**Folding frame for a 20 L crop-spraying quadcopter**

**Who needs it**
- Spraying operators who assemble, fly and mend their own craft. They carry it between fields in a van and refill many times a day.
- It is sold without motors, battery pack, flight controller and pumps.

**Volume and making**
- 400 a year.
- We have a general metal and plastics workshop, with regular outside suppliers of mouldings, castings, composites, finishes, circuit boards and catalogue parts.

**Loads and size**
- Tank rated at 20 L; take-off mass up to 50 kg.
- Peak rotor thrust 250 N at each arm tip, with a factor of two against yielding.
- 1,800 mm between diagonally opposite rotors; propellers up to 1,000 mm in diameter.
- Bare frame with empty tank: at most 10.5 kg.
- Bare frame folded: within 600 x 950 mm, and 700 mm high.
- Level landing at three times full weight.
- Stands on a 15 degree slope, with the tank full or empty.

**Must fit**
- Motor clamps for a 40 mm round seat; motor, speed controller and propeller weigh 1.8 kg an arm.
- Plug-in pack, 173 x 110 x 243 mm, 8.7 kg, 51.8 V; 120 A in hover, 320 A at peak.
- Flight controller with holes on a 45 x 45 mm grid.
- Two 60 W pumps, a 12 mm hose and a small forward camera.

**Use and repair**
- One person folds the arms, changes the pack and takes out the tank without tools.
- Filling opening at least 80 mm wide.
- Pesticide and fertiliser mist all day; electrical bays must keep out splashes.
- A bent arm or leg is replaced in the operator's shed with hand tools.

The designer's answer:

**What each corner carries**

Four rotors at 250 N lift 1,000 N against 490 N of weight, so full thrust is about twice hover. The rotors stand 1,300 mm apart across and 1,250 mm lengthwise, which gives a diagonal of 1,803 mm and leaves 250 mm between 1,000 mm propellers. Each arm runs 640 mm from its root, so its hinge, 623 mm from the tip, sees 250 x 0.623 = 156 N m.

**Where twenty litres can sit**

On a 304 x 188 mm footprint, 20 L stands about 350 mm high. Wholly above the frame, its centre would lie some 200 mm over the arms, which hurts both handling and standing on a slope. Slung wholly below, it would reach some 370 mm under the arms and need taller legs. I drop it through the middle: shoulders rest on the frame and a 250 mm wide belly hangs between rails 262 mm apart. About half the liquid then lies below the arms, and the tank lifts straight out. The pack stands behind it, with its centre 3 mm below the arms' plane.

**Arms that must pass each other**

A folded front arm reaches 407 mm behind the centre, well past the rear hinge at 212 mm. Folded level, front and rear arms would collide. Telescopic arms would avoid that, but add a loaded joint to each. Instead, each pivot is rolled 9 degrees about its arm. The front arms park high and the rear ones low, with their axes about 59 mm apart. A 54 mm sleeve passing a 40 mm tube needs 47 mm, which leaves about 12 mm.

**A lock that spares the pivot**

A latch beside the hinge would leave much of the vertical bending to the pin. Its bushes have centres 11 mm apart; if they took it all, each would carry 156 / 0.011 = 14 kN on 25 mm², or 570 MPa, against 250 MPa allowed at rest. So a threaded sleeve bridges the split all round and pulls the two end faces together. Even if its whole wall were as thin as under the grip hollows, 0.8 mm, it would see 96 MPa. The pin mainly carries the unlocked arm.

Root, socket and sleeve are turned from 6061-T6, and a 50 x 3 thread frees the sleeve in about four turns. The hinge has a 23 mm bore, so leads and plug pass through it.

**Tubes and centre frame**

Four 40 x 1.5 mm aluminium tubes weigh 1.2 kg. Carbon would save about 0.5 kg, 1% of take-off mass. So far the mass limit doesn't need that, and aluminium bends visibly in a crash. At the socket's mouth the stress is 250 x 554 / 1,683 = 82 MPa.

Two rails and two crossbeams of 20 x 40 x 2 mm box form a ring round the tank. Corner plates 3 mm thick close it above and below, with the arm roots clamped between them. Hollow stepped spacers dowel plates and boxes together and stop the bolts from crushing the walls. The worst section is a crossbeam at its inner bolt: 250 x (650 - 66) = 146 N m gives about 99 MPa at the holes, without help from the plates. 6061-T6 yields at about 240 MPa.

**Standing and landing**

Each skid is one bent 18 x 2 mm tube that leans out 21 degrees and touches the ground at two bends, in foam sleeves. At three times full weight a leg takes 368 N on average, and about 390 N at the rear, where the pack stands. The foot lies 202 mm to the side of the mount's mouth, so 79 N m on 363 mm³ gives 217 MPa, against 240 at yield. This leaves out the help of the skid's lower run, which ties the front and rear feet together. A tie rod joins the rear legs.

With all arms spread or all folded, the slope is worst with the tank empty and the pack in: the mass centre is then about 47 mm aft, and the craft tips at atan((299 - 47) / 357) = 35 degrees.

Folding asks more of the feet. A front arm carries its motor 1,032 mm aft, which with tube and leads makes 2.08 kg m. With pack and tank out the craft weighs about 15.6 kg, so the front pair alone moves the mass centre about 270 mm. Feet 214 mm from the middle would do for the slope with all arms spread, but here the craft would fall over on level ground. At 299 mm it stands, though only up to about 4 degrees. To stand so on 15 degrees, the feet would have to be 366 mm out, with 277 MPa in the leg, past yield. Folded one at a time, front and rear by turns, the arms shift the mass centre by at most 135 mm lengthwise or 119 mm sideways. With the feet 256 mm out to the side, that holds to over 20 degrees.

**Filling, holding and emptying the tank**

The tank is rotationally moulded HDPE with a 3.2 mm wall. That process makes the hollow handle, neck and spout in one piece, with a tool that suits 400 a year. It asks for generous radii, and the flat front and back get 10 mm deep beads to stiffen them. Coarse threads with play allow for mould shrinkage.

Four rubber pads carry the tank, and acetal guides take its push sideways. Two spring catches snap over ledges in its sides. The neck's strainer basket leaves about 96 mm open at the top. The outlet leaves sideways through a swivelling elbow and a ball valve to the 12 mm hose.

**Pack, leads and spray**

A folded sheet tray locates the pack with 0.5 mm of play, and a strap holds it down. Two 8 AWG leads a pole share the 120 A of hover, 60 A each. A circuit board behind the pack feeds the four arms. Two 10 AWG leads and a throttle lead run through each hinge and lie coiled in the tube, because a fold takes up 45 mm of lead. No fuse sits in the motor supply, since one blown in flight would drop the craft; it is stopped by radio or by pulling the pack.

ASA covers, sheet floors and foam strips enclose both bays. A deck in the nose takes the flight controller. The camera sits on the nose and the pumps hang under its floor.

**Processes at 400 a year**

Rails, beams and tubes are sawn from stock and drilled in jigs. Plates, floors, tray and pump bracket are laser-cut, and bent where needed, so they need no dies. Clips and tie-rod clamp halves are used four to a craft, 1,600 a year, which justifies moulds in glass-filled nylon. The covers' shapes also call for moulds, so their walls have draft, and their arm slots and doorways run out at the hem. The single camera mount is printed in nylon powder.

**Building and mending it**

The lower plates, rails and beams go onto a flat jig and are dowelled by the spacers. Each arm is laid in its clamp, then the upper plate closes the corner. Tray, leg mounts, clips and wiring follow, then floors, skids and covers. The tank goes in last.

A skid comes off with two cross bolts and one tie-rod clamp. For an arm, the operator removes both covers, unplugs the leads, cuts their cable ties, takes off the floor and the deck or board at that end, and opens one corner: six frame bolts and two leg bolts. At the rear, the tray's other two bolts come out too. It is slow, but needs only hand tools.

**Check against the brief**

- 400 a year: met by the processes chosen.
- 20 L: estimated at about 21 L to the neck's lip, of which 20.4 L can be drawn off; to be tested.
- 250 N a rotor at factor two: met by calculation in tube, sleeve, rails and beams, with 2.4 at the crossbeam; the hinge and corner joints are to be tested. Tip movement from the sleeve's 0.1 mm play is to be tested.
- Rotor diagonal and propellers: met, 1,803 mm and 250 mm between tips.
- Mass: open. The budget is 8.6 kg, and the pieces as sized may reach 9.4 kg, or about 10.3 kg with the leads; to be weighed with the two changes below.
- Take-off mass: not yet shown. With the frame at 10.3 kg, frame, motors, pack and water come to about 46 kg. That leaves under 4 kg for pumps, controller, camera, spray gear and any liquid heavier than water; their masses have to be added up before release.
- Folded size: met, 540 x 819 x 630 mm against 600 x 950 x 700.
- Landing: met in the leg tube, 217 MPa at the rear against 240 at yield. The leg mounts are to be tested.
- Slope: met with all arms spread or all folded, about 35 degrees. With only the front or only the rear pair folded, the craft without pack and tank stands on level ground but can tip over at about 4 degrees. So on any slope the arms must be folded, and spread again, one at a time, front and rear by turns; it then stands to over 20 degrees.
- Motor seat, pack, controller and hose: met, with a 40 mm tube, 0.5 mm of play round the pack, holes 45 x 45 mm apart and a 12 mm coupling. Pumps get slots and the camera threaded inserts, whose spacing must be compared with the models chosen. Board heating at 320 A is to be tested.
- Work without tools: met; sleeves, arm clips, pack strap, tank catches and hose coupling all open by hand.
- Filling opening: met, about 96 mm against 80.
- Splashes: to be tested. The bays are not watertight and mustn't be jetted.
- Pesticide and fertiliser mist: open. How ASA, nylon and EPDM, and steel fasteners in aluminium, stand up to the usual sprays has to be settled before release.
- Repair with hand tools: met; besides covers, floor, wiring and the deck or board, a front arm takes eight frame and leg bolts, a rear one ten.

Some weak spots remain. Nothing positively locks the sleeves, so they must be checked before each flight. Each needs a catch, freed by hand, that keeps it from unscrewing. How this holds the sleeve at whatever angle it comes tight, and clears the covers and the sleeve's 37 mm of travel, has to be worked out. A parked arm should pull out of its clip at about 105 N. With the craft on its side, the motor alone asks for 1.8 x 9.81 x 623 / 266 = 41 N there, so a hard jolt in the van could free the arm; this is to be tested. So two lashing straps like the pack's, 20 x 1,000 mm, must come in the kit, and no craft ships without them; the model's parts don't include them yet. On the road, one must hold the parked arms together behind the tail and the other before the nose. Off the craft, the full tank tips at about 10 degrees, and rocks onto its outlet nut at about 8. It needs a wider sole, fore and aft and on the outlet's side; its width is still to be found, with room left to pass the frame and work the valve.

The model that follows has neither the sleeve catches nor the wider tank sole yet. Both needs are missed so far, and they hold up its release. Together they have about 0.2 kg left under the mass limit.

design.py (build123d, millimetres) builds the pieces and their assembly, and ends with product, the parts list, where each made piece names the folder of its shop programs. Its other words: bodies: what moves as one, the first standing still; joins: how the copies of a body hold; joints: a tree, each at 0 in the pose drawn; after: joints that move first; holds_by: the pair that keeps a setting, or hand, or load; stops: copies that meet at the end of a range; followers: pushed along until they touch; cables: drawn only; order: each copy with the way it comes from, and how far; show: about six seconds of the product at work; comes_out: pulls right out; along: threaded on before the wire is fixed; in_place: wound, tied or threaded where it sits; limbs: a latch, tab or flap that bends as part of its piece; carries: the load of its use; yearly: how many are made in a year; spec: the ratings, loads, sizes and flows of such a product; tools: tool points with their payload. Part 1 of 3:

FILE: design.py
"""Folding X frame for a 20 litre crop-spraying quadcopter, sold without motors, battery and flight controller."""

import functools
import math

from build123d import *

# The nose points to -y. Heights count from the plane of the four arm axes.


def sin(degrees):
    return math.sin(math.radians(degrees))


def cos(degrees):
    return math.cos(math.radians(degrees))


def tan(degrees):
    return math.tan(math.radians(degrees))


UP, DOWN = (Align.CENTER, Align.CENTER, Align.MIN), (Align.CENTER, Align.CENTER, Align.MAX)
CLEAR = {3: 3.4, 4: 4.5, 5: 5.5}  # clearance holes for metric screws
LEAD_IN, PRESS = 0.5, 0.02
FLANK, CUT_PLAY, MOULDED_PLAY = 15, 0.1, 0.3  # of modelled threads

# Arms. Stations count outward along the arm from the sleeve's inner end.
SPAN_X, SPAN_Y = 1300, 1250
ARM_ANGLE, ARM_LENGTH = 40, 640
ROOT_X, ROOT_Y = SPAN_X / 2 - ARM_LENGTH * cos(ARM_ANGLE), SPAN_Y / 2 - ARM_LENGTH * sin(ARM_ANGLE)
BUSH_OD, BUSH_L, BUSH_FLANGE, BUSH_FLANGE_T, BUSH_LEAD_IN = 7, 5, 10, 1, 0.3
TUBE_D, TUBE_WALL = 40, 1.5
TUBE_START, TUBE_CHAMFER, ARM_RIVET_AT = 36, 0.4, 81
SOCKET_D, SOCKET_END, SOCKET_BORE = 44, 86, 40.2
SLEEVE_D, SLEEVE_L, SLEEVE_TAPER, SLEEVE_TRAVEL = 54, 40, 4, 37
FLUTES, FLUTE_ARC, FLUTE_D, FLUTE_DEPTH, FLUTE_START = 6, 12, 8, 1, 7  # wide hollows between the sleeve's grip pads
GRIP_GROOVES, GRIP_DEPTH = (21, 30, 39), 0.3  # on each pad, in degrees from a hollow

# Hinge under the sleeve
SPLIT, PIVOT_OFF, PIN_D, PIN_L = 17, 17, 5, 24
FOLD, FOLD_ROLL = 131, 9  # the roll makes front arms park high and rear arms low
WEDGE = (180 - FOLD - 2) / 2  # relief on each half, 2 degrees more than the fold needs
KNUCKLE_R, KNUCKLE_BLEND, KNUCKLE_ROOM = 6, 6.5, 8.5
TONGUE, STEP_FROM, SPOT_D = 14, 5, 8  # wide enough to carry an unlocked arm with its motor
FORK = TONGUE + 2 * BUSH_FLANGE_T + 0.2
THREAD_D, THREAD_CORE, THREAD_L, THREAD_TURNS = 50, 47.5, 13, 6
LOCK_THREAD, LOCK_GROOVE_D, LOCK_SHIFT = (48.75, 3), 50.3, 0.08  # mean diameter and pitch of a stub trapezoid thread
NOSE_D, FLANGE_D, FLANGE_END, CABLE_BORE = 47.4, 47.8, 34, 23  # the bore passes an XT90 plug
MOUTH_CHAMFER, MOUTH_CONE = 2, 4.5  # leads the cables back into the bore as the hinge shuts
SLEEVE_BORE, LIP_BORE, RELIEF_D, RELIEF_W = 47.9, 44.2, 50.4, 4
RING_BORE, RING_CORD, RING_AT, RING_GROOVE_D, RING_GROOVE_W = 44, 1.5, 37, 46.5, 2
COLLAR_D, SHANK_D, SHANK_BORE, SHANK_BORE_END, CABLE_LEAD_IN = 38, 34, 25, -4, 2

# Centre frame
CLAMP_FROM, CLAMP_TO, CLAMP_W, CLAMP_GAP = -61, -19, 53, 1
CLAMP_L, CLAMP_AT = CLAMP_TO - CLAMP_FROM, (CLAMP_TO + CLAMP_FROM) / 2
CLAMP_BOLT_PITCH, DOWEL_D, DOWEL_L, DOWEL_OFF, DOWEL_SEAT = (26, 43), 4, 6, 6, 4.1
PLATE_DOWEL_L = 45  # two stand through each clamp and both its plates
BOX_W, BOX_H, BOX_WALL, BOX_R, BOX_GAP = 20, 40, 2, 2, 0.8
RAIL_X, BEAM_Y, RAIL_BOLTS, BEAM_BOLTS = 141, 212, (110, 150), (66, 102)
RAIL_OUT, RAIL_IN = RAIL_X + BOX_W / 2, RAIL_X - BOX_W / 2
MITRE_OFF = CLAMP_W / 2 + BOX_GAP
RAIL_END = ROOT_Y + ((RAIL_X - ROOT_X) * sin(ARM_ANGLE) - MITRE_OFF) / cos(ARM_ANGLE)
BEAM_END = ROOT_X + ((BEAM_Y - ROOT_Y) * cos(ARM_ANGLE) - MITRE_OFF) / sin(ARM_ANGLE)
SPACER_HOLE, SPIGOT_HOLE, SPIGOT_L, SPACER_PLAY = 10, 8, 2.8, 0.06  # the crush spacers dowel plates and boxes together
PLATE_T, PLATE_IN, PLATE_START, PLATE_CORNER = 3, 95, 100, 3
PLATE_Z = BOX_H / 2 + PLATE_T
POST_BEAM, POST_END, POST_SIDE, POST_LUG = (52, BEAM_Y), (52, 246), (100, 135), 7  # tapped M3 for standoffs
POST_UP, POST_DOWN = 8, 15

# Parking clips
CLIP_Y, CLIP_W, CLIP_WALL, CLIP_WEB, CLIP_BORE, CLIP_DRAFT = 53, 18, 4.6, 3.6, 40.2, 0.6
CLIP_JAW, CLIP_LIP, CLIP_BRACE = 16, 52, 170  # reach of the straight jaw; angles at which the curved jaw ends and starts
JAW_OPENS = 7  # degrees, and the stalk gives the rest; the clip holds an arm with its motor when the craft lies on its side
JAW_R = (CLIP_BORE + CLIP_WALL) / 2
CLIP_BASE_T, CLIP_BASE, CLIP_SCREWS = 4.5, (-16, 33), (-9, 6)
NUT_HOLE, NUT_HEAD, NUT_HEAD_T, NUT_THREAD = 6, 9, 1, (3.2, 7.7)  # M4 rivet nut, as set

# Landing gear
LEG_D, LEG_WALL, LEG_LEAN, LEG_BEND_R = 18, 2, 21, 65
LEG_X, LEG_Y, LEG_TOP, LEG_STUB = 133, sum(RAIL_BOLTS) / 2, 7, 30
LEG_SPLAY, LEG_L, SKID_RISE, SKID_RISE_L = 53, 228, 30, 67  # sets the feet 299 from the middle, so that it stands with one pair of arms folded
FOOT_BEND, FOOT_ARC, FOOT_D, FOOT_BORE = LEG_SPLAY + 90 + SKID_RISE, 133, 28, 17
KNEE = (LEG_Y + LEG_BEND_R * (1 - cos(LEG_SPLAY)), LEG_TOP + LEG_STUB + LEG_BEND_R * sin(LEG_SPLAY))
FOOT = (KNEE[0] + LEG_L * sin(LEG_SPLAY) - LEG_BEND_R * cos(LEG_SPLAY), KNEE[1] + LEG_L * cos(LEG_SPLAY) + LEG_BEND_R * sin(LEG_SPLAY))
SKID_MIDDLE = 2 * (FOOT[0] - 2 * LEG_BEND_R * sin(SKID_RISE) - SKID_RISE_L * cos(SKID_RISE))
ARM_Z = PLATE_Z + (FOOT[1] + LEG_BEND_R) * cos(LEG_LEAN) + FOOT_D / 2  # over the floor
MOUNT_W, MOUNT_L, MOUNT_BOSS, MOUNT_BASE, MOUNT_H, MOUNT_R, MOUNT_BORE, MOUNT_BOLT = 25, 50, 28, 14, 36, 5, 18.15, 26
TIE_AT, TIE_D, TIE_WALL, TIE_STUB, TIE_GAP = 175, 16, 1.5, 36, 11
TIE_BEND = math.degrees(math.asin(cos(LEG_SPLAY) * sin(LEG_LEAN)))  # sets its ends square to the legs
TIE_HALF = LEG_X + (KNEE[1] + TIE_AT * cos(LEG_SPLAY)) * sin(LEG_LEAN)
TIE_MIDDLE = 2 * (TIE_HALF - (TIE_GAP + TIE_STUB) * cos(TIE_BEND) - LEG_BEND_R * sin(TIE_BEND))
TEE_RUN, TEE_BRANCH, TEE_WALL, TEE_GAP, TEE_SCREW = 42, 34, 3, 1, (15.5, 16.5)
PEG_AT, PEG_D, PEG_H, PEG_HOLE = 23, 3.5, 2.5, 3.8  # key the tie rod into its tees

# Canopy and tail cover
HOOD_WALL, HOOD_EDGE, HOOD_DRAFT = 2.2, 3, 1
HOOD_TOP, HOOD_HEM, HOOD_SILL = 34, -40, 27
HOOD_BACK, HOOD_END = 116, 260
HOOD_PLAN = [(156, HOOD_BACK), (156, 149), (169, 189), (113, HOOD_END)]
HUMP_X, HUMP_SWEEP, HUMP_LEAN, HUMP_BEVEL = 119, 12.7, 3, 10
HUMP_TOP, HUMP_CREASE, HUMP_END = 103, (191, 85), 256
CHEEK_X, CHEEK_SWEEP, CHEEK_RISE = 149, 17, 9
TAIL_TOP, TAIL_SHOULDER, TAIL_CREASE = 55, 139, 236
TAIL_HUMP_X, TAIL_HUMP_TOP, TAIL_HUMP_CREASE = 66, 72, 229
BAY_X, BAY_END, BAY_SILL = 93, 198, 25.2
ARM_SLOT, HOOD_SCREW_X, HOOD_SCREW_Z, SIDE_SCREW_AT = 40, 49, -32, 0.6
CAMERA_W, CAMERA_T, CAMERA_TOP, CAMERA_SCREW, CAMERA_SINK = 48, 6, -12, (12, -26), 9
CAMERA_TAIL, CAMERA_RECESS, CAMERA_PINHOLE = 10, 2, (20, -16, 2)  # the countersinks are drawn out toward the middle
CAMERA_FOOT, CAMERA_FOOT_T, CAMERA_PAD, CAMERA_HOLES, INSERT = 26, 3, (14, 7), 20, (4, 4)  # a pad with two M3 inserts

# Floors, deck, pump bracket and battery bay
FLOOR_T, FLOOR_INSET, FLOOR_NOTCH = 1.5, 1.3, (116, 161)
FLOOR_Z = -PLATE_Z - POST_DOWN  # its top face
END_FLANGE_W, END_FLANGE_TOP, SIDE_FLANGE_W, SIDE_FLANGE_TOP, SLOT_FLANGE_TOP = 120, -19, 14, -25, -20
BULKHEAD_Y, BULKHEAD_W, BULKHEAD_TOP = 122.3, 194, 31
SEAL_W, SEAL_H, SEAL_T = 2 * RAIL_OUT - 2, BULKHEAD_TOP - PLATE_Z, 6  # the canopy squeezes the seal by 1.8
SIDE_SEAL_T, SIDE_SEAL_LEG, BEAM_SEAL_H, BEAM_SEAL_T, SEAL_SQUEEZE = 8, 104, 27, BEAM_Y - BOX_W / 2 - BAY_END, 1.4
CLINCH = {3: (4.2, 6.3, 1.5), 4: (5.4, 7.9, 2)}  # shank, body, height
GROMMET_Y, DECK_GROMMET, LEAD_GROMMET = 238, (20, 15), (25, 19)  # hole and bore
DECK_T, DECK_Z, DECK_EDGE, DECK_PORT, DECK_GRID = 1.5, PLATE_Z + POST_UP, 7, (62, -150), 45
PUMP_Y, PUMP_W, PUMP_L, PUMP_DROP, PUMP_T, PUMP_SCREWS = -160, 110, 50, 36, 2, (140, 30)
PACK_W, PACK_H = 173, 243  # the tray takes a 173 x 110 x 243 plug-in pack with 0.5 of play all round
TRAY_X, TRAY_T, TRAY_Y, TRAY_FLOOR, TRAY_FLARE = PACK_W / 2 + 0.5, 2, (86.5, 193.5), -130, (4, 6)  # the sides widen by 4 from 6 upward
TRAY_FLANGE_END, TRAY_RIM = 156.5, (101, 191)
TRAY_LIP_W, TRAY_LIP_TOP, TAB_W, TAB_Z, LEAD_CLIP_Z = 160, -104, 26, (-42, -12), -118
FLARE, LIP_FLARE, TAB_FLARES = 20, 12, (15, 10)  # lead-ins: their angle, their length on the lips and on the front and rear tabs
TRAY_BACK = TRAY_Y[1] + 2 * TRAY_T
SEAT_X, SEAT_W, SEAT_L, SEAT_T = 73, 16, 100, 6
STRAP_AT, STRAP_W, STRAP_T = (102, 103), 20, 1.2
INLET_Y, INLET_BODY, INLET_SCREWS, INLET_H = 176, (34, 16), 46, 20
CATCH_T, CATCH_W, CATCH_Z, CATCH_R, CATCH_RIVETS, RIVET_HOLE = 0.8, 34, 10, 3.5, 18, 3.3
CATCH_ROOT, CATCH_REACH, CATCH_NOSE, CATCH_TAB, CATCH_OPENS = 10, 72, 16, (22, 18), 10.5  # it opens by that many degrees
CABLE_CLIPS, CABLE_CLIP_BORE, CABLE_CLIP_HEAD, CABLE_CLIP_BAND, CABLE_CLIP_W = (-60, 40), 12, 3.3, 1.2, 4.8  # push-mount ties; their hole is as wide as the band
LEAD_CLIP = (16, 1.4, 12, 16, 5.3)  # P-clip: bore, band, width, reach to the stud, hole

# Tank
TANK_Y, TANK_WALL, TANK_EDGE, TANK_BLEND, ROOT_BLEND, LIP_R = -19, 3.2, 6.5, 4, 2, 4
TANK_X, TANK_HALF_Y, TANK_CORNER = 152, 94, (18, 15)
TANK_SEAT, TANK_EAVE, TANK_TOP, TANK_PEAK, ROOF_SLOPE = 30, 182, 222, (30, 225), 41
TANK_RIDGE, TROUGH, TROUGH_Z, TROUGH_BLEND = (-106, -88), (-72, 12), 192, 20
HANDLE_D, HANDLE_Z, HANDLE_FROM, HANDLE_BEND = 28, 232, -58, 30
BELLY_X, BELLY_CORNER, BELLY_END = 125, 35, (-246, -280)  # front and back; holds 21 litres below the neck's lip
SOLE_Z, SOLE_Y, RUNNER, SUMP, KEEL_Z = -300, (55, 68), (-104, -72), (6, 42), (-286, -290)  # it stands on a runner and on its sump
NICHE_Z = (-236, -224)  # roof of the recess that guards the outlet
NOTCH_DEPTH, NOTCH_Z, NOTCH_H, NOTCH_RAMP = 11, CATCH_Z - CATCH_REACH - 2, 12, 40  # square ledges for the catches
BEAD_R, BEAD_DEPTH, BEADS, TOP_BEAD = 12, 10, (0, -65, -130, -195), (70, 96)  # stiffen front and back; the top one's height and half length
SWELL_R, SWELL_H, SWELL = 40, 4.5, (120, 70)  # on the back, leads the pack into the tray's tabs; height and half length
CAP_AT, CAP_TILT = (112, 0, 248), 24
NECK_D, NECK_TOP, NECK_MOUTH, NECK_CORE, NECK_CORE_END = 110, -5.3, 98.5, 117, -27
NECK_THREAD, NECK_CREST, NECK_THREAD_AT, NECK_TURNS = (120.4, 6), 122.6, -23.5, 2
SPOUT_Z, SPOUT_L, SPOUT_MOUTH, SPOUT_CORE = -272, 21, 22, 36.4
SPOUT_THREAD, SPOUT_CREST, SPOUT_THREAD_AT, SPOUT_TURNS = (38.6, 4), 40, -15.5, 3
NECK_PLAY, SPOUT_PLAY = 1.6, 0.8  # on the threads' diameters, which the mould holds to 1 in 100
GUIDE_T, GUIDE_Y, GUIDE_PLAY, GUIDE_RIVETS, GUIDE_HOLE = 5, (22, 78), 1, (28, 70), 4.1
PAD_T, PAD_W, PAD_L, PAD_GRIP = TANK_SEAT - BOX_H / 2, 12, 28, 0.2

# Filler cap and outlet
CAP_D, CAP_H, CAP_SKIRT_D, CAP_TOP_T, CAP_WALL, CAP_RIBS = 132.5, 24, 129, 3.4, 2.6, 48
CAP_BORE, CAP_THREAD_D, CAP_THREAD_W, CAP_TURNS = NECK_CORE + NECK_PLAY, NECK_CREST + NECK_PLAY, 3.7, 4  # square thread
CAP_RELIEF_D, CAP_RELIEF_W = CAP_THREAD_D + 0.2, 3.8
CAP_BLUNT, BLUNT_R, BLUNT_W = 1, 5, 3.6  # the thread's ridge ends where it is 1 thick
CAP_RING_D, CAP_GROOVE, DISH_D, DISH_STEP, DISH_DEPTH, BOSS_D, BOSS_TOP = 124.5, (106, 111), 91, 1.5, (9, 12), 14, -7
VENT_D, VENT_SEAT_D, UMBRELLA_D, RELIEF_HOLES = 4, 9.6, 11, (3, 7.6, 1.4)  # count, circle and size of the holes under the umbrella
CAP_GASKET, BASKET = (104, CAP_RELIEF_D + 0.2, 3), (103, 98, 84, 70)  # bore, outside, thickness; flange, top, foot, depth
OUTLET_D, OUTLET_H, OUTLET_SEAT, OUTLET_THREAD_L, OUTLET_FLUTES = 50, 26, 18, 12, 8  # a fly nut
ELBOW_D, ELBOW_L, ELBOW_FLANGE_T, ELBOW_WELL, ELBOW_WELL_END, ELBOW_PLAY = 32, 47, 4, 13, 43, 0.4
ELBOW_RISE = 8  # degrees; the valve points forward and up, toward the pumps
PORT_FLAT, PORT_FLAT_FROM, PORT_Z, PORT_D, PORT_PITCH, PORT_CORE = 14, 8.5, 36, 13.157, 1.337, 11.8  # G1/4; the open valve's handle swings past the fly nut as it is screwed in
OUTLET_GASKET, SCREEN_D, SCREEN_T, SCREEN_GRIP = (SPOUT_MOUTH, SPOUT_CREST + SPOUT_PLAY + 0.2, 2), 26, 1, 0.08
OUTLET_BORE, OUTLET_GROOVE_D, OUTLET_RELIEF_D = SPOUT_CORE + SPOUT_PLAY, SPOUT_CREST + SPOUT_PLAY, OUTLET_GASKET[1]
OUTLET_Z = OUTLET_SEAT - SPOUT_L - 0.8 * OUTLET_GASKET[2]  # the gasket is squeezed by a fifth
OUTLET_THREAD_AT = SPOUT_THREAD_AT - OUTLET_Z - SPOUT_THREAD[1] - MOULDED_PLAY / 2

# Distribution board and harness
BOARD_W, BOARD_Y, BOARD_T, BOARD_R = 124, (205.5, 252.5), 2.4, 3
SOCKET_Y, SOCKET_XS, POLE_PITCH, POLE_HOLE = 238.5, (19, 34), 11, 4.8  # XT90
BATTERY_HOLE, BATTERY_PITCH, BATTERY_LEAD = 5, (13, 7), 6.5  # two 8 AWG leads to a pole; pitch of the poles and of a pole's leads
XT90, XT30, PH, GH = (21, 10.4), (10.2, 5.2), (9.9, 4.5), (8, 4.2)  # sections of the plugs
GH_L = 8
MATED = {XT90: (8, 10, 22), XT30: (5, 5, 13), PH: (3, 3, 7)}  # socket's base, socket's nose, plug's length
AUX_SOCKETS = [(XT30, (46, 228)), (XT30, (-46, 228)), (PH, (-57, 223))]  # flight controller, pumps, sensing
BOARD_SCREW_HOLE, PORT_LANES, DECK_PLUG_Y, DECK_PLUG_PITCH = 3.2, (4.4, 2.5), -185, 10
PUMP_PLUG_AT = (-PUMP_W / 2 - XT30[1] / 2, PUMP_Y, FLOOR_Z - 22)
PINS = {XT90: (2, POLE_PITCH, POLE_HOLE), XT30: (2, 5, 1.8), PH: (4, 2, 0.8)}  # count, pitch, hole
HOLDER_AT, HOLDER_T, THROTTLE_AT, THROTTLE_OFF = 600, 12, 606, 14.5
SLACK_AT, SLACK_L, SLACK_R, SLACK_TURNS = 120, 440, 12, 3  # the leads lie coiled in the tube with 55 to spare; a fold takes 45


# Sketch helpers

def symmetric(points):
    """An outline from its right half."""
    return points + [(-x, y) for x, y in reversed(points) if x]


def inset(points, by):
    """The outline with every side moved inward, counter-clockwise."""
    if sum(a[0] * b[1] - a[1] * b[0] for a, b in zip(points, points[1:] + points[:1])) < 0:
        points = points[::-1]
    moved = []
    for a, b, c in zip(points[-1:] + points, points, points[1:] + points[:1]):
        m, n = ((Vector(q) - Vector(p)).normalized().rotate(Axis.Z, 90) for p, q in ((a, b), (b, c)))
        moved.append(tuple(Vector(b) + (m + n) * (by / (1 + m.dot(n))))[:2])
    return moved


def outline(plane, points, wall=0.0, radius=0):
    with BuildSketch(plane) as sketch:
        Polygon(inset(points, wall), align=None)
        if radius:
            fillet(sketch.vertices(), radius)
    return sketch.sketch


def strip(plane, points, thickness, radius):
    """Section of bent sheet along a centre line."""
    with BuildSketch(plane) as sketch:
        with BuildLine():
            FilletPolyline(points, radius=radius + thickness / 2)
        trace(line_width=thickness)
    return sketch.sketch


def thread_width(form, d, side, play):
    """Of a ridge or groove at the diameter d; side is 1 if it widens outward, 0 if it is square."""
    return form[1] / 2 + side * (d - form[0]) * tan(FLANK) + play


def helix(form, inner, outer, side, play, start, turns):
    """A right-hand trapezoid ridge or groove about Z between two diameters, one solid a turn; its middle starts on +X at the height `start`."""
    pitch = form[1]
    with BuildPart() as turn:
        with BuildLine():
            Helix(pitch, pitch, inner / 2)
        with BuildSketch(Plane.XZ):
            Polygon([(d / 2, way * thread_width(form, d, side, play) / 2) for d, way in ((inner, -1), (outer, -1), (outer, 1), (inner, 1))], align=None)
        sweep(is_frenet=True)
    return [Pos(0, 0, start + k * pitch) * turn.part for k in range(turns)]


def creases(part, hollow):
    """The sharp inside (hollow) or outside edges of a part."""
    sides = {}
    for face in part.faces():
        for edge in face.edges():
            sides.setdefault(edge, []).append(face)
    turns = {edge: f[0].normal_at(edge @ 0.5) - f[1].normal_at(edge @ 0.5) for edge, f in sides.items() if len(f) == 2}
    return [edge for edge, turn in turns.items() if turn.length > 0.05 and part.is_inside(edge @ 0.5 + turn.normalized() * 0.3) == hollow]


def on_arm(station, side):
    """Plan position of a point of the rear right arm; side counts toward the rail."""
    return ROOT_X + station * cos(ARM_ANGLE) + side * sin(ARM_ANGLE), ROOT_Y + station * sin(ARM_ANGLE) - side * cos(ARM_ANGLE)


def facing(at, way, x_dir=None):
    return Location(Plane(origin=at, x_dir=x_dir, z_dir=way))


# Where the limbs stand

CORNERS = {"front right": (1, -1), "front left": (-1, -1), "rear right": (1, 1), "rear left": (-1, 1)}
QUADRANTS = list(CORNERS.values())
LEVEL = Pos(0, 0, ARM_Z)
TANK = LEVEL * Pos(0, TANK_Y, 0)
NECK = Location(CAP_AT, (0, CAP_TILT, 0))
SPOUT = facing((SUMP[1], 0, SPOUT_Z), (-1, 0, 0), (0, 0, 1))


def seat(sx, sy):
    """X along the arm, Z up."""
    return facing((sx * ROOT_X, sy * ROOT_Y, 0), (0, 0, 1), (sx * cos(ARM_ANGLE), sy * sin(ARM_ANGLE), 0))


def hinge(sx, sy):
    """X along the arm, Y toward the knuckle, Z along the pivot."""
    return seat(sx, sy) * Rot(sx * FOLD_ROLL + 180 * (sx == sy), 0, 0)


def parked():
    """Reach, rise and tilt of the clip that takes a folded front arm, and where it stands along the rail."""
    arm = Plane(hinge(1, -1) * Pos(SPLIT, PIVOT_OFF) * Rot(0, 0, FOLD) * Pos(0, -PIVOT_OFF))
    centre = arm.origin + arm.x_dir * ((CLIP_Y - arm.origin.Y) / arm.x_dir.Y)
    tilt = math.degrees(math.atan2(arm.x_dir.Z, arm.x_dir.Y))
    return centre.X - RAIL_OUT, centre.Z / cos(tilt), tilt, CLIP_Y + centre.Z * tan(tilt)


CLIP_REACH, CLIP_RISE, CLIP_TILT, CLIP_FOOT_Y = parked()


def clip_place(sx, sy):
    """X away from the rail, Y toward the bore: up at the rear, down at the front."""
    return facing((sx * RAIL_OUT, sy * CLIP_FOOT_Y, 0), (0, -sx * sy * cos(CLIP_TILT), -sx * sy * sin(CLIP_TILT)), (sx, 0, 0))


def leg_place(sx, y=0):
    return Pos(sx * LEG_X, y, -PLATE_Z) * Rot(0, 0, 90 - 90 * sx) * Rot(0, -LEG_LEAN, 0)


def hood_screws(sy):
    """Planes on the floor's end and side flanges at the cover's screws, Z outward, X level."""
    waist, corner = (Vector(x, sy * y, HOOD_SCREW_Z) for x, y in HOOD_PLAN[1:3])
    along = (corner - waist).normalized()
    out = Vector(abs(along.Y), -sy * along.X, 0)
    side = waist + (corner - waist) * SIDE_SCREW_AT - out * FLOOR_INSET
    spots = [((sx * HOOD_SCREW_X, sy * (HOOD_END - FLOOR_INSET), HOOD_SCREW_Z), (0, sy, 0)) for sx in (1, -1)]
    spots += [((sx * side.X, side.Y, side.Z), (sx * out.X, out.Y, 0)) for sx in (1, -1)]
    return [Plane(origin=at, x_dir=Vector(0, 0, 1).cross(Vector(way)), z_dir=way) for at, way in spots]


def hood_stand_off(z):
    """From a floor flange to the cover's outside."""
    return FLOOR_INSET + (HOOD_TOP - z) * tan(HOOD_DRAFT)


CAMERA_SCREWS = [Plane(origin=(sx * CAMERA_SCREW[0], FLOOR_INSET - HOOD_END, CAMERA_SCREW[1]), x_dir=(1, 0, 0), z_dir=(0, -1, 0)) for sx in (1, -1)]
CAMERA_FRONT = FLOOR_INSET - HOOD_END - hood_stand_off(CAMERA_SCREW[1]) - CAMERA_T
CAMERA_INSERTS = [(sx * CAMERA_HOLES / 2, CAMERA_FRONT + CAMERA_FOOT - CAMERA_PAD[0] / 2) for sx in (1, -1)]
CLAMP_BOLTS = [on_arm(CLAMP_AT + a * CLAMP_BOLT_PITCH[0] / 2, b * CLAMP_BOLT_PITCH[1] / 2) for a, b in QUADRANTS]
CLAMP_DOWELS = [on_arm(CLAMP_AT, side * CLAMP_BOLT_PITCH[1] / 2) for side in (1, -1)]
BOX_BOLTS = [(x, BEAM_Y) for x in BEAM_BOLTS] + [(RAIL_X, y) for y in RAIL_BOLTS]
GUIDE_SPOTS = [(RAIL_X, y) for y in GUIDE_RIVETS]
PUMP_SPOTS = [(a * PUMP_SCREWS[0] / 2, PUMP_Y + b * PUMP_SCREWS[1] / 2) for a, b in QUADRANTS]
BOARD_POSTS = [(sx * x, y) for sx in (1, -1) for x, y in (POST_BEAM, POST_END)]
DECK_POSTS = [(sx * x, -y) for sx in (1, -1) for x, y in (POST_BEAM, POST_SIDE)]
DECK_PORTS = [(sx * DECK_PORT[0], DECK_PORT[1]) for sx in (1, -1)]
DECK_LEADS = {(sx, lane): (sx * (DECK_PORT[0] - 2 + lane * DECK_PLUG_PITCH), DECK_PLUG_Y) for sx in (1, -1) for lane in (-1, 0, 1)}  # rear throttle, board, front throttle
BOARD_SOCKETS = [(sx * SOCKET_XS[sy > 0], SOCKET_Y) for sx, sy in QUADRANTS]


def floor_posts(sy):
    return [(sx * x, sy * y) for sx in (1, -1) for x, y in (POST_END, POST_SIDE)]


# Arms

def knuckle_points(way):
    """Side outline of a hinge half about its pivot, from the face over the knuckle to the wedge; way is 1 for the root, -1 for the socket."""
    run = math.sqrt((KNUCKLE_R + KNUCKLE_BLEND) ** 2 - KNUCKLE_BLEND ** 2)
    blend = 180 - WEDGE - math.degrees(math.atan2(KNUCKLE_BLEND, run))
    points = [(KNUCKLE_R * tan(22.5), -KNUCKLE_R)] + [(r * cos(a), r * sin(a)) for r, a in ((KNUCKLE_R, -45), (KNUCKLE_R, blend), (run, 180 - WEDGE), (THREAD_D / 2, 180 - WEDGE))]
    return [(SPLIT + way * x, PIVOT_OFF + y) for x, y in points]


def knuckle_relief(way):
    """All that is cut away beyond the end face, the knuckle and the wedge."""
    heel, start, blend, wedge, end = knuckle_points(way)
    far, edge = SPLIT + way * 2 * KNUCKLE_R, THREAD_D / 2 + 3
    with BuildSketch() as relief:
        with BuildLine():
            Polyline(wedge, end, (end[0], edge), (far, edge), (far, -edge), (SPLIT, -edge), (SPLIT, heel[1]), heel, start)
            ThreePointArc(start, (SPLIT + way * KNUCKLE_R, PIVOT_OFF), blend)
            RadiusArc(blend, wedge, way * KNUCKLE_BLEND)
        make_face()
    return relief.sketch


def mouth_chamfer(way):
    """Bevels the half of the cable way's mouth that lies opposite the knuckle, and runs out at both ends."""
    path, foot = CABLE_BORE / 2 + MOUTH_CHAMFER - MOUTH_CONE, SPLIT - way * MOUTH_CONE
    with BuildPart() as bevel:
        revolve(outline(Plane.XZ, [(SPLIT, path), (SPLIT, path + MOUTH_CONE), (foot, path)]), Axis.X, 180)
        with Locations(*[facing((SPLIT, 0, side * path), (-way, 0, 0)) for side in (1, -1)]):
            Cone(MOUTH_CONE, 0, MOUTH_CONE, align=UP)
    return bevel.part


def dowel_holes():
    """Two cross holes in the shank: the first clocks a right arm, the second a left one."""
    return [Pos(CLAMP_AT + sx * DOWEL_OFF, 0, 0) * Rot(-sx * FOLD_ROLL, 0, 0) for sx in (1, -1)]


def make_hinge_root():
    r, lead, point = THREAD_D / 2, THREAD_D / 2 - NOSE_D / 2, (SHANK_BORE - CABLE_BORE) / 2 / tan(59)
    with BuildPart() as root:
        revolve(outline(Plane.XY, [
            (CLAMP_FROM, SHANK_BORE / 2 + 1), (CLAMP_FROM, SHANK_D / 2 - LEAD_IN), (CLAMP_FROM + LEAD_IN, SHANK_D / 2), (CLAMP_TO, SHANK_D / 2),
            (CLAMP_TO, COLLAR_D / 2), (0, COLLAR_D / 2), (0, NOSE_D / 2), (lead, r), (THREAD_L - lead, r), (THREAD_L, NOSE_D / 2),
            (SPLIT + KNUCKLE_R, NOSE_D / 2), (SPLIT + KNUCKLE_R, CABLE_BORE / 2), (SHANK_BORE_END + point, CABLE_BORE / 2),
            (SHANK_BORE_END, SHANK_BORE / 2), (CLAMP_FROM + 1, SHANK_BORE / 2)]), Axis.X)
        for groove in helix(LOCK_THREAD, THREAD_CORE, THREAD_D + 1, 1, CUT_PLAY, -LOCK_THREAD[1] / 2, THREAD_TURNS):
            add(Rot(0, 90, 0) * groove, mode=Mode.SUBTRACT)
        extrude(knuckle_relief(1), amount=THREAD_D, both=True, mode=Mode.SUBTRACT)
        add(mouth_chamfer(1), mode=Mode.SUBTRACT)
        with Locations((SPLIT - KNUCKLE_ROOM, 0, 0)):  # the fork's slot
            Box(THREAD_D, THREAD_D, FORK, align=(Align.MIN, Align.MIN, Align.CENTER), mode=Mode.SUBTRACT)
        with Locations(*[facing((SPLIT, PIVOT_OFF, side * PIN_L / 2), (0, 0, side)) for side in (1, -1)]):
            Cylinder(SPOT_D / 2, THREAD_D, align=UP, mode=Mode.SUBTRACT)
            Hole((PIN_D - PRESS) / 2, PIN_L / 2)
        with Locations(*dowel_holes()):
            Hole(DOWEL_SEAT / 2)
    return root.part


def make_arm_socket():
    with BuildPart() as socket:
        revolve(outline(Plane.XY, [
            (SPLIT - KNUCKLE_R, CABLE_BORE / 2), (SPLIT - KNUCKLE_R, FLANGE_D / 2), (FLANGE_END, FLANGE_D / 2), (FLANGE_END, SOCKET_D / 2),
            (SOCKET_END - 1.5, SOCKET_D / 2), (SOCKET_END, SOCKET_D / 2 - LEAD_IN), (SOCKET_END, SOCKET_BORE / 2 + LEAD_IN),
            (SOCKET_END - LEAD_IN, SOCKET_BORE / 2), (TUBE_START, SOCKET_BORE / 2), (TUBE_START, CABLE_BORE / 2 + CABLE_LEAD_IN), (TUBE_START - CABLE_LEAD_IN, CABLE_BORE / 2)]), Axis.X)
        extrude(knuckle_relief(-1), amount=THREAD_D, both=True, mode=Mode.SUBTRACT)
        add(mouth_chamfer(-1), mode=Mode.SUBTRACT)
        for side, align in ((1, Align.MIN), (-1, Align.MAX)):  # room for the fork on both sides of the tongue
            with Locations((SPLIT + KNUCKLE_ROOM, STEP_FROM, side * TONGUE / 2)):
                Box(THREAD_D, THREAD_D, THREAD_D, align=(Align.MAX, Align.MIN, align), mode=Mode.SUBTRACT)
        with Locations(*[facing((SPLIT, PIVOT_OFF, side * TONGUE / 2), (0, 0, side)) for side in (1, -1)]):
            CounterSinkHole(BUSH_OD / 2, BUSH_OD / 2 + BUSH_LEAD_IN, TONGUE / 2, 90)
        with Locations((ARM_RIVET_AT, 0, 0)):  # the upper hole takes the rivet; the lower shows that the glue has filled the seat
            Hole(RIVET_HOLE / 2)
    return socket.part


def make_lock_sleeve():
    r, mouth, near, far = SLEEVE_D / 2, THREAD_L + 1, RING_AT - RING_GROOVE_W / 2, RING_AT + RING_GROOVE_W / 2
    lead = (RELIEF_D - SLEEVE_BORE) / 2
    with BuildPart() as sleeve:
        revolve(outline(Plane.XY, [
            (0, RELIEF_D / 2), (0, r - 1), (SLEEVE_TAPER, r), (SLEEVE_L - 1, r), (SLEEVE_L, r - 1), (SLEEVE_L, LIP_BORE / 2),
            (far, LIP_BORE / 2), (far, RING_GROOVE_D / 2), (near, RING_GROOVE_D / 2), (near, LIP_BORE / 2), (FLANGE_END, LIP_BORE / 2),
            (FLANGE_END, SLEEVE_BORE / 2), (mouth + RELIEF_W, SLEEVE_BORE / 2), (mouth + RELIEF_W, RELIEF_D / 2), (mouth, RELIEF_D / 2),
            (mouth, SLEEVE_BORE / 2), (lead, SLEEVE_BORE / 2)]), Axis.X)
        for groove in helix(LOCK_THREAD, SLEEVE_BORE - 1, LOCK_GROOVE_D, -1, CUT_PLAY, LOCK_SHIFT - LOCK_THREAD[1], THREAD_TURNS):
            add(Rot(0, 90, 0) * groove, mode=Mode.SUBTRACT)
        with BuildSketch(Plane.YZ.offset(FLUTE_START)):
            with BuildLine(mode=Mode.PRIVATE) as hollow:
                CenterArc((0, 0), r - FLUTE_DEPTH + FLUTE_D / 2, -FLUTE_ARC / 2, FLUTE_ARC)
            for k in range(FLUTES):
                SlotArc(hollow.wire(), FLUTE_D, rotation=360 * k / FLUTES)
            for angle in GRIP_GROOVES:
                with PolarLocations(r - GRIP_DEPTH + FLUTE_D / 2, FLUTES, angle):
                    Circle(FLUTE_D / 2)
        extrude(amount=SLEEVE_L, mode=Mode.SUBTRACT)
    return sleeve.part


def make_arm_tube():
    with BuildPart() as tube:
        with BuildSketch(Plane.YZ.offset(TUBE_START)):
            Circle(TUBE_D / 2)
            Circle(TUBE_D / 2 - TUBE_WALL, mode=Mode.SUBTRACT)
        extrude(amount=ARM_LENGTH - TUBE_START)
        chamfer(tube.edges().filter_by(GeomType.CIRCLE), TUBE_CHAMFER)
        with Locations((ARM_RIVET_AT, 0, TUBE_D / 2)):  # in the top wall only, which thrust puts in compression
            Hole(RIVET_HOLE / 2, 3 * TUBE_WALL)
    return tube.part


def keyed_section(length, width):
    """An XT plug's section: plus lies at its square end, +Y, and minus at the bevelled one."""
    bevel = width / 4
    return symmetric([(width / 2 - bevel, -length / 2), (width / 2, bevel - length / 2), (width / 2, length / 2)])


def make_plug_holder():
    """Foam bung that closes the arm and holds the motor's two plugs; it is drawn out on the leads' slack to plug in."""
    with BuildPart() as holder:
        Cylinder(TUBE_D / 2 - TUBE_WALL + 0.4, HOLDER_T)
        extrude(outline(Plane.XY, keyed_section(*XT90), 0.3), amount=HOLDER_T, both=True, mode=Mode.SUBTRACT)
        with Locations((GH[1] / 2 - 0.3 - THROTTLE_OFF, 0)):
            Box(GH[0], GH[0] - 0.6, HOLDER_T, align=(Align.MAX, Align.CENTER, Align.CENTER), mode=Mode.SUBTRACT)
    return holder.part


def clip_section():
    bore, out = CLIP_BORE / 2, CLIP_BORE / 2 + CLIP_WALL
    low, jaw_end = CLIP_RISE - out, CLIP_REACH + CLIP_JAW

    def round_at(radius, angle):
        return CLIP_REACH + radius * cos(angle), CLIP_RISE + radius * sin(angle)

    with BuildSketch() as section:
        with BuildLine():
            Polyline(round_at(out, CLIP_BRACE), (0, CLIP_BASE[1]), (0, CLIP_BASE[0]), (CLIP_BASE_T, CLIP_BASE[0]), (CLIP_BASE_T, low), (jaw_end, low),
                     (jaw_end, low + CLIP_WALL), round_at(bore, 270))
            ThreePointArc(round_at(bore, 270), round_at(bore, 180), round_at(bore, CLIP_LIP))
            Line(round_at(bore, CLIP_LIP), round_at(out, CLIP_LIP))
            ThreePointArc(round_at(out, CLIP_LIP), round_at(out, 90), round_at(out, CLIP_BRACE))
        make_face()
        fillet([corner for corner in section.vertices() if corner.Y > 0 and abs(corner.X - CLIP_REACH) > 1], 1.5)
        with BuildSketch(mode=Mode.SUBTRACT) as window:  # cores the stalk out
            Polygon((CLIP_BASE_T, low + CLIP_WEB), (CLIP_REACH, low + CLIP_WEB), round_at(bore, CLIP_BRACE + 5), (CLIP_BASE_T, CLIP_BASE[1] - 2), align=None)
            with Locations((CLIP_REACH, CLIP_RISE)):
                Circle(bore + CLIP_WEB, mode=Mode.SUBTRACT)
            fillet(window.vertices(), 0.6)
    return section.sketch


def clip_core():
    """Screw holes, with seats for the rivet nuts' heads."""
    with BuildPart() as core:
        with Locations(*[facing((0, y, 0), (1, 0, 0)) for y in CLIP_SCREWS]):
            Cylinder(NUT_HEAD / 2 + 0.25, NUT_HEAD_T, align=UP)
            Cylinder(CLEAR[4] / 2, CLIP_BASE_T, align=UP)
    return core.part


def make_arm_clip():
    with BuildPart() as clip:
        extrude(clip_section(), amount=CLIP_W / 2, both=True, taper=CLIP_DRAFT)
        add(clip_core(), mode=Mode.SUBTRACT)
    return clip.part


# Centre frame

def clamp_section():
    with BuildSketch(Plane.YZ) as section:
        with Locations((0, CLAMP_GAP / 2)):
            Rectangle(CLAMP_W, (BOX_H - CLAMP_GAP) / 2, align=(Align.CENTER, Align.MIN))
        Circle(SHANK_D / 2, mode=Mode.SUBTRACT)
        fillet(section.vertices(), 0.8)
    return section.sketch


def make_arm_clamp():
    """One half; the bolts draw the pair across its gap onto the hinge root."""
    with BuildPart() as clamp:
        extrude(clamp_section(), amount=CLAMP_L / 2, both=True)
        with GridLocations(*CLAMP_BOLT_PITCH, 2, 2):
            Hole(CLEAR[5] / 2)
        with Locations((DOWEL_OFF, 0), (0, CLAMP_BOLT_PITCH[1] / 2)):
            Hole((DOWEL_D - PRESS) / 2)
        with Locations((0, -CLAMP_BOLT_PITCH[1] / 2)):  # the other half's dowel slides in this one
            Hole(DOWEL_SEAT / 2)
    return clamp.part


def make_corner_plate():
    edge, beam_in, beam_out = CLAMP_W / 2, BEAM_Y - BOX_W / 2, BEAM_Y + BOX_W / 2
    lug_in, lug_out, lug_end = POST_END[0] - POST_LUG, POST_END[0] + POST_LUG, POST_END[1] + POST_LUG
    shoulder = on_arm(CLAMP_TO, edge)
    with BuildPart() as plate:
        extrude(outline(Plane.XY.offset(-PLATE_T / 2), [
            (RAIL_OUT, PLATE_START), (RAIL_OUT, shoulder[1] - (shoulder[0] - RAIL_OUT) * tan(ARM_ANGLE)), shoulder, on_arm(CLAMP_TO, -edge),
            (lug_out, beam_out), (lug_out, lug_end), (lug_in, lug_end), (lug_in, beam_in), (PLATE_IN, beam_in), on_arm(CLAMP_FROM, -edge),
            on_arm(CLAMP_FROM, edge / 2), (PLATE_IN, POST_SIDE[1] + POST_LUG), (PLATE_IN, POST_SIDE[1] - POST_LUG), (RAIL_IN - BOX_W / 2, PLATE_START)],
            radius=PLATE_CORNER), amount=PLATE_T)
        for spots, d in ((CLAMP_BOLTS, CLEAR[5]), (CLAMP_DOWELS, DOWEL_SEAT), (BOX_BOLTS, SPIGOT_HOLE)):
            with Locations(*spots):
                Hole(d / 2)
        with Locations(POST_BEAM, POST_END, POST_SIDE):
            Hole(3 / 2)
    return plate.part


def box_section(plane):
    with BuildSketch(plane) as section:
        RectangleRounded(BOX_W, BOX_H, BOX_R)
        Rectangle(BOX_W - 2 * BOX_WALL, BOX_H - 2 * BOX_WALL, mode=Mode.SUBTRACT)
    return section.sketch


def bolt_holes(spots):
    """Each as (mouth, way in, diameter, depth): a crush spacer drops through the top wall and stands on the bottom one."""
    return [((x, y, BOX_H / 2), (0, 0, -1), d, depth) for x, y in spots for d, depth in ((SPACER_HOLE, 6), (SPIGOT_HOLE, BOX_H + 4))]


def rail_holes(sx):
    holes = bolt_holes([(0, sy * y) for sy in (1, -1) for y in RAIL_BOLTS])
    holes += [(tuple((clip_place(sx, sy) * Pos(0, y)).position - Vector(sx * RAIL_X, 0, 0)), (-sx, 0, 0), NUT_HOLE, 6) for sy in (1, -1) for y in CLIP_SCREWS]
    holes += [((-sx * BOX_W / 2, TANK_Y + side * CATCH_RIVETS / 2, CATCH_Z), (sx, 0, 0), RIVET_HOLE, 5) for side in (1, -1)]
    holes += [((0, TANK_Y + sy * y, BOX_H / 2), (0, 0, -1), GUIDE_HOLE, 5) for sy in (1, -1) for y in GUIDE_RIVETS]
    return holes + [((0, y, -BOX_H / 2), (0, 0, 1), CABLE_CLIP_W, 5) for y in CABLE_CLIPS]


def beam_holes():
    holes = bolt_holes([(sx * x, 0) for sx in (1, -1) for x in BEAM_BOLTS])
    return holes + [((sx * POST_BEAM[0], 0, BOX_H / 2), (0, 0, -1), CLEAR[4], 6) for sx in (1, -1)]


def make_side_rail_right():
    slant = BOX_W * tan(ARM_ANGLE)
    with BuildPart() as rail:
        extrude(box_section(Plane.XZ), amount=RAIL_END + BOX_W, both=True)
        mitres = [(-BOX_W, slant - RAIL_END), (BOX_W, -slant - RAIL_END), (BOX_W, RAIL_END + slant), (-BOX_W, RAIL_END - slant)]
        extrude(outline(Plane.XY, mitres), amount=BOX_H, both=True, mode=Mode.INTERSECT)
        for mouth, way, d, depth in rail_holes(1):
            with Locations(facing(mouth, way)):
                Cylinder(d / 2, depth, align=UP, mode=Mode.SUBTRACT)
    return rail.part


def make_side_rail_left():
    return mirror(make_side_rail_right(), Plane.YZ)


def make_crossbeam():
    slant = BOX_W / tan(ARM_ANGLE)
    with BuildPart() as beam:
        extrude(box_section(Plane.YZ), amount=BEAM_END + BOX_W, both=True)
        extrude(outline(Plane.XY, symmetric([(BEAM_END - slant, -BOX_W), (BEAM_END + slant, BOX_W)])), amount=BOX_H, both=True, mode=Mode.INTERSECT)
        for mouth, way, d, depth in beam_holes():
            with Locations(facing(mouth, way)):
                Cylinder(d / 2, depth, align=UP, mode=Mode.SUBTRACT)
    return beam.part


def make_crush_spacer():
    """A hollow dowel: its body fits the box's top wall, and its spigots fit the bottom wall and both plates."""
    body, spigot, foot, end = (SPACER_HOLE - SPACER_PLAY) / 2, (SPIGOT_HOLE - SPACER_PLAY) / 2, BOX_WALL - BOX_H, -BOX_H - SPIGOT_L
    with BuildPart() as spacer:
        revolve(outline(Plane.XZ, [
            (0, SPIGOT_L), (spigot - LEAD_IN, SPIGOT_L), (spigot, SPIGOT_L - LEAD_IN), (spigot, 0), (body, 0), (body, foot + 0.3), (body - 0.3, foot),
            (spigot, foot), (spigot, end + LEAD_IN), (spigot - LEAD_IN, end), (0, end)]), Axis.Z)
        Hole(CLEAR[5] / 2)
    return spacer.part


# Landing gear

def mount_taps():
    """On the mount's sloping top, Z square to it."""
    return [Rot(0, LEG_LEAN, 0) * Pos(RAIL_X - LEG_X, y - LEG_Y, 0) for y in RAIL_BOLTS]


def make_leg_mount():
    """Z along the leg; the top is bevelled to lie against the frame."""
    slope = MOUNT_W / 2 * tan(LEG_LEAN)
    with BuildPart() as mount:
        extrude(outline(Plane.XZ, [(-MOUNT_W / 2, slope), (-MOUNT_W / 2, -MOUNT_BASE), (MOUNT_W / 2, -MOUNT_BASE), (MOUNT_W / 2, -slope)]), amount=MOUNT_L / 2, both=True)
        with BuildSketch(Plane.XY.offset(-MOUNT_H)):
            RectangleRounded(MOUNT_W, MOUNT_BOSS, MOUNT_R)
        extrude(amount=MOUNT_H - MOUNT_BASE)
        with Locations(facing((0, 0, -MOUNT_H), (0, 0, -1))):
            CounterSinkHole(MOUNT_BORE / 2, MOUNT_BORE / 2 + LEAD_IN, MOUNT_H - LEG_TOP, 90)
        with Locations(facing((0, 0, -MOUNT_BOLT), (0, 1, 0))):
            Hole(CLEAR[4] / 2)
        with Locations(*mount_taps()):
            Hole(5 / 2)
    return mount.part


def skid_bends():
    """From the rear end to the front one: each straight, and the bend after it (positive turns toward the middle)."""
    half = [(LEG_STUB, -LEG_SPLAY), (LEG_L, FOOT_BEND), (SKID_RISE_L, -SKID_RISE)]
    return half + [(SKID_MIDDLE, -SKID_RISE), (SKID_RISE_L, FOOT_BEND), (LEG_L, -LEG_SPLAY), (LEG_STUB, 0)]


def tie_bends():
    return [(TIE_STUB, TIE_BEND), (TIE_MIDDLE, TIE_BEND), (TIE_STUB, 0)]


def peg_spots():
    return [(sx * (TIE_HALF - PEG_AT * cos(TIE_BEND)), -PEG_AT * sin(TIE_BEND)) for sx in (1, -1)]


def bent_tube(plane, start, heading, bends, d, wall):
    """A tube bent in one plane; positive bends turn clockwise."""
    with BuildPart() as tube:
        with BuildLine() as path:
            for straight, angle in bends:
                start = PolarLine(start, straight, heading) @ 1
                if angle:
                    start = JernArc(start, (cos(heading), sin(heading)), LEG_BEND_R, -angle) @ 1
                    heading -= angle
        line = plane * path.wire()
        with BuildSketch(Plane(origin=line @ 0, z_dir=line % 0)):
            Circle(d / 2)
            Circle(d / 2 - wall, mode=Mode.SUBTRACT)
        sweep(path=line)
    return tube.part


def make_skid():
    with BuildPart() as skid:
        add(bent_tube(Plane.YZ, (LEG_Y, -LEG_TOP), -90, skid_bends(), LEG_D, LEG_WALL))
        with Locations(facing((0, 0, -MOUNT_BOLT), (0, 1, 0))):
            Hole(CLEAR[4] / 2)
    return skid.part


def make_tie_rod():
    """Its origin lies midway between the legs' axes; it bows toward the feet, at -y."""
    start = (TIE_HALF - TIE_GAP * cos(TIE_BEND), -TIE_GAP * sin(TIE_BEND))
    with BuildPart() as rod:
        add(bent_tube(Plane.XY, start, 180 + TIE_BEND, tie_bends(), TIE_D, TIE_WALL))
        with Locations(*peg_spots()):
            Hole(PEG_HOLE / 2)
    return rod.part


def tee_plan():
    run, web = TEE_RUN / 2, TEE_SCREW[1] + 4
    return symmetric([(run, 0.3 - LEG_D / 2 - TEE_WALL), (run, web), (TIE_D / 2 + TEE_WALL + 1, TEE_BRANCH)])


def tee_body(wall):
    """The leg lies along X and the tie rod along Y; without a wall, the room for the two."""
    with BuildPart() as body:
        Cylinder(LEG_D / 2 + wall, TEE_RUN + 4, rotation=(0, 90, 0))
        Cylinder(TIE_D / 2 + wall, TEE_BRANCH + 2, rotation=(-90, 0, 0), align=UP)
    return body.part


def tee_peg():
    with BuildPart() as peg:
        with BuildSketch(Plane.XY.offset(TIE_D / 2 + 0.5)):
            with Locations((0, PEG_AT)):
                Circle(PEG_D / 2)
        extrude(amount=-PEG_H - 0.5, taper=2)
    return peg.part


def make_tee_half():
    with BuildPart() as tee:
        add(tee_body(TEE_WALL))
        with BuildSketch(Plane.XY):
            Rectangle(TEE_RUN + 4, TEE_BRANCH + 2, align=(Align.CENTER, Align.MIN))
        extrude(amount=TEE_GAP / 2 + TEE_WALL)
        extrude(outline(Plane.XY.offset(TEE_GAP / 2), tee_plan()), amount=LEG_D, taper=1, mode=Mode.INTERSECT)
        add(tee_body(0), mode=Mode.SUBTRACT)
        add(tee_peg())
        with Locations(*[(sx * TEE_SCREW[0], TEE_SCREW[1]) for sx in (1, -1)]):
            Hole(CLEAR[3] / 2)
    return tee.part


def make_foot_sleeve():
    """Foam rubber hose as it lies round a foot's bend, about the bend's centre."""
    with BuildPart() as sleeve:
        with BuildSketch(Plane.XZ):
            with Locations((LEG_BEND_R, 0)):
                Circle(FOOT_D / 2)
                Circle(FOOT_BORE / 2, mode=Mode.SUBTRACT)
        revolve(axis=Axis.Z, revolution_arc=FOOT_ARC)
    return sleeve.part


# Covers

def skirt(sy, top, wall):
    """The faceted plan that both covers share, with its draft."""
    plan = inset(symmetric([(x, sy * y) for x, y in HOOD_PLAN]), wall - (HOOD_TOP - HOOD_HEM + 10) * tan(HOOD_DRAFT))
    with BuildPart() as body:
        with BuildSketch(Plane.XY.offset(HOOD_HEM - 10)):
            Polygon(plan, align=None)
        with BuildSketch(Plane.XY.offset(top)):
            Polygon(inset(plan, (top - HOOD_HEM + 10) * tan(HOOD_DRAFT)), align=None)
        loft(ruled=True)
    return body.part


def rounded(part, wall, above=HOOD_HEM - 9, sharp=None):
    """Outside edges rounded, but for the low ones that are cut off later."""
    return part.fillet(HOOD_EDGE - wall, [edge for edge in creases(part, False) if edge.center().Z > above and edge != sharp])

def swept_block(x, sweep, section, wall):
    """A block between two flanks that start at x beside the tank and close in toward the nose; section is seen along a flank."""
    with BuildPart() as block:
        along = Plane(origin=(x, -HOOD_BACK, 0), x_dir=(cos(sweep), -sin(sweep), 0), z_dir=(-sin(sweep), -cos(sweep), 0))
        flank = extrude(outline(along, section, wall), amount=2 * HOOD_END, both=True)
        add(flank.mirror(Plane.YZ), mode=Mode.INTERSECT)
    return block.part


def hump_side(wall):
    """Rear wall, roof and windscreen, seen from the side."""
    roof = (HUMP_TOP - HUMP_CREASE[1]) / (HUMP_CREASE[0] - HOOD_BACK)
    screen = (HUMP_CREASE[1] - HOOD_TOP) / (HUMP_END - HUMP_CREASE[0])
    back = [(-HOOD_BACK - (z - HOOD_TOP) * tan(HOOD_DRAFT), z) for z in (0, HUMP_TOP + roof)]
    nose = -HUMP_END - 12 / screen
    return outline(Plane.YZ, [*back, (-HUMP_CREASE[0], HUMP_CREASE[1]), (nose, HOOD_TOP - 12), (nose, 0)], wall)


@functools.cache
def canopy_body(wall):
    """The canopy as one solid; with a wall, the room inside it. Hump and cheeks grow from sharp cores, which rounds their edges."""
    with BuildPart() as hump:
        add(swept_block(HUMP_X, HUMP_SWEEP, [(HOOD_TOP * tan(HUMP_LEAN), 0), ((HOOD_TOP - 120) * tan(HUMP_LEAN), 120), (-400, 120), (-400, 0)], HOOD_EDGE))
        extrude(hump_side(HOOD_EDGE), amount=200, both=True, mode=Mode.INTERSECT)
        roof = [edge for edge in hump.edges() if edge.center().Z > HOOD_TOP and abs(edge.center().X) > 1 and abs((edge % 0.5).Y) > 0.5]
        chamfer(roof, HUMP_BEVEL - HOOD_EDGE * (2 - math.sqrt(2)))
        offset(amount=HOOD_EDGE - wall)
    with BuildPart() as cheeks:
        add(swept_block(CHEEK_X, CHEEK_SWEEP, [(2, HOOD_TOP - 2 * tan(CHEEK_RISE)), (-400, HOOD_TOP + 400 * tan(CHEEK_RISE)), (-400, 20), (2, 20)], HOOD_EDGE))
        extrude(hump_side(HOOD_EDGE), amount=200, both=True, mode=Mode.INTERSECT)
        offset(amount=HOOD_EDGE - wall)
    with BuildPart() as body:
        add(hump.part)
        add(cheeks.part)
        split(bisect_by=Plane.XY.offset(HOOD_TOP - wall))
        base = skirt(-1, HOOD_TOP - wall, wall)
        add(rounded(base, wall, sharp=base.edges().group_by(Axis.Z)[-1].sort_by(Axis.Y)[-1]))  # the rear wall runs on into the hump
    return body.part


@functools.cache
def tail_body(wall):
    """The tail cover as one solid, round the battery bay; with a wall, the room inside it."""
    low, corner = HOOD_HEM - 30, HOOD_PLAN[2][0]
    with BuildPart() as base:
        add(skirt(1, TAIL_TOP + 10, wall))
        front = symmetric([(corner + 10, low), (corner + 10, HOOD_TOP - 2), (TAIL_SHOULDER, TAIL_TOP)])
        extrude(outline(Plane.XZ, front, wall), amount=300, both=True, mode=Mode.INTERSECT)
        side = [(0, low), (HOOD_END + 10, low), (HOOD_END + 10, HOOD_TOP - 7), (TAIL_CREASE - 10, TAIL_TOP + 8), (0, TAIL_TOP + 8)]
        extrude(outline(Plane.YZ, side, wall), amount=200, both=True, mode=Mode.INTERSECT)
    with BuildPart() as hump:
        rise = TAIL_HUMP_TOP - HOOD_TOP
        extrude(outline(Plane.XZ, symmetric([(TAIL_HUMP_X + rise * 0.7, HOOD_TOP), (TAIL_HUMP_X, TAIL_HUMP_TOP)]), wall), amount=300, both=True)
        side = [(BAY_END - 20, HOOD_TOP - 5), (TAIL_HUMP_CREASE + (rise + 5) * 0.6, HOOD_TOP - 5), (TAIL_HUMP_CREASE - 3, TAIL_HUMP_TOP + 5), (BAY_END - 20, TAIL_HUMP_TOP + 5)]
        extrude(outline(Plane.YZ, side, wall), amount=200, both=True, mode=Mode.INTERSECT)
    with BuildPart() as body:
        add(rounded(base.part, wall))
        add(rounded(hump.part, wall, HOOD_TOP + 5))
        with BuildSketch(Plane.XY.offset(low)):
            reach = wall - (HOOD_SILL - low) * tan(HOOD_DRAFT)
            RectangleRounded(2 * (BAY_X + reach), 2 * (BAY_END + reach), HOOD_EDGE + reach)
        extrude(amount=200, taper=-HOOD_DRAFT, mode=Mode.SUBTRACT)
    return body.part


def hood_openings(sy):
    """Slots for the arms and the open side toward the frame; all run out at the hem."""
    flare, low = (10 - HOOD_HEM) * tan(2), HOOD_HEM - 10
    with BuildPart() as openings:
        for sx in (1, -1):
            with BuildSketch(Plane(seat(sx, sy) * Location(Plane.YZ.offset(-12)))):
                with BuildLine():
                    ThreePointArc((ARM_SLOT / 2, 0), (0, ARM_SLOT / 2), (-ARM_SLOT / 2, 0))
                    Polyline((-ARM_SLOT / 2, 0), (-ARM_SLOT / 2 - flare, low), (ARM_SLOT / 2 + flare, low), (ARM_SLOT / 2, 0))
                make_face()
            extrude(amount=12)
        doorway = symmetric([(RAIL_OUT + 1.9, low), (RAIL_OUT + 0.6, HOOD_SILL)])
        extrude(outline(Plane.XZ.offset(-sy * HOOD_BACK), doorway), amount=6, both=True)
        if sy > 0:
            extrude(outline(Plane.XY.offset(low), symmetric([(BAY_X + 6, HOOD_BACK), (BAY_X + 6, BAY_END + 6)])), amount=BAY_SILL - low)
    return openings.part


def hood_holes(sy):
    """Each as (plane on the floor's flange, diameter)."""
    return [(plane, CLEAR[3]) for plane in hood_screws(sy)] + [(plane, CLEAR[4]) for plane in CAMERA_SCREWS if sy < 0]


def hood(body, sy):
    with BuildPart() as cover:
        add(body(0))
        add(body(HOOD_WALL), mode=Mode.SUBTRACT)
        add(hood_openings(sy), mode=Mode.SUBTRACT)
        split(bisect_by=Plane.XY.offset(HOOD_HEM))
        for plane, d in hood_holes(sy):
            with Locations(plane):
                Cylinder(d / 2, 10, mode=Mode.SUBTRACT)
    return cover.part


def make_canopy():
    return hood(canopy_body, -1)


def make_tail_cover():
    return hood(tail_body, 1)


def make_camera_mount():
    """Its back lies against the nose; the camera is screwed up into the inserts in the foot under the hem."""
    back, low, pad = -HOOD_END + FLOOR_INSET, HOOD_HEM - CAMERA_FOOT_T, HOOD_HEM - CAMERA_PAD[1]
    heel = CAMERA_FRONT + CAMERA_FOOT
    side = [(CAMERA_FRONT, low), (heel - CAMERA_PAD[0], low), (heel - CAMERA_PAD[0], pad), (heel, pad), (heel, HOOD_HEM),
            (back - hood_stand_off(HOOD_HEM), HOOD_HEM), (back - hood_stand_off(CAMERA_TOP), CAMERA_TOP), (CAMERA_FRONT, CAMERA_TOP)]
    r = CAMERA_SINK / 2 + CAMERA_RECESS + 0.1
    tangent = (r * r / CAMERA_TAIL, r * math.sqrt(1 - (r / CAMERA_TAIL) ** 2))
    with BuildPart() as mount:
        extrude(outline(Plane.YZ, side), amount=CAMERA_W / 2, both=True)
        fillet(mount.edges().filter_by(Axis.X).group_by(Axis.Y)[0], 1)
        for sx in (1, -1):
            face = Plane(origin=(sx * CAMERA_SCREW[0], CAMERA_FRONT, CAMERA_SCREW[1]), x_dir=(-sx, 0, 0), z_dir=(0, -1, 0))
            with BuildSketch(face):
                with BuildLine():
                    ThreePointArc(tangent, (-r, 0), (tangent[0], -tangent[1]))
                    Polyline(tangent, (CAMERA_TAIL, 0), (tangent[0], -tangent[1]))
                make_face()
            extrude(amount=-CAMERA_RECESS, taper=45, mode=Mode.SUBTRACT)
            with Locations(face.offset(-CAMERA_RECESS)):
                CounterSinkHole(CLEAR[4] / 2, CAMERA_SINK / 2, CAMERA_T, 90)
            with Locations(facing((sx * CAMERA_PINHOLE[0], CAMERA_FRONT, CAMERA_PINHOLE[1]), face.z_dir)):
                Hole(CAMERA_PINHOLE[2] / 2, CAMERA_T + 1)
        with Locations(*CAMERA_INSERTS):
            Hole(INSERT[0] / 2)
    return mount.part
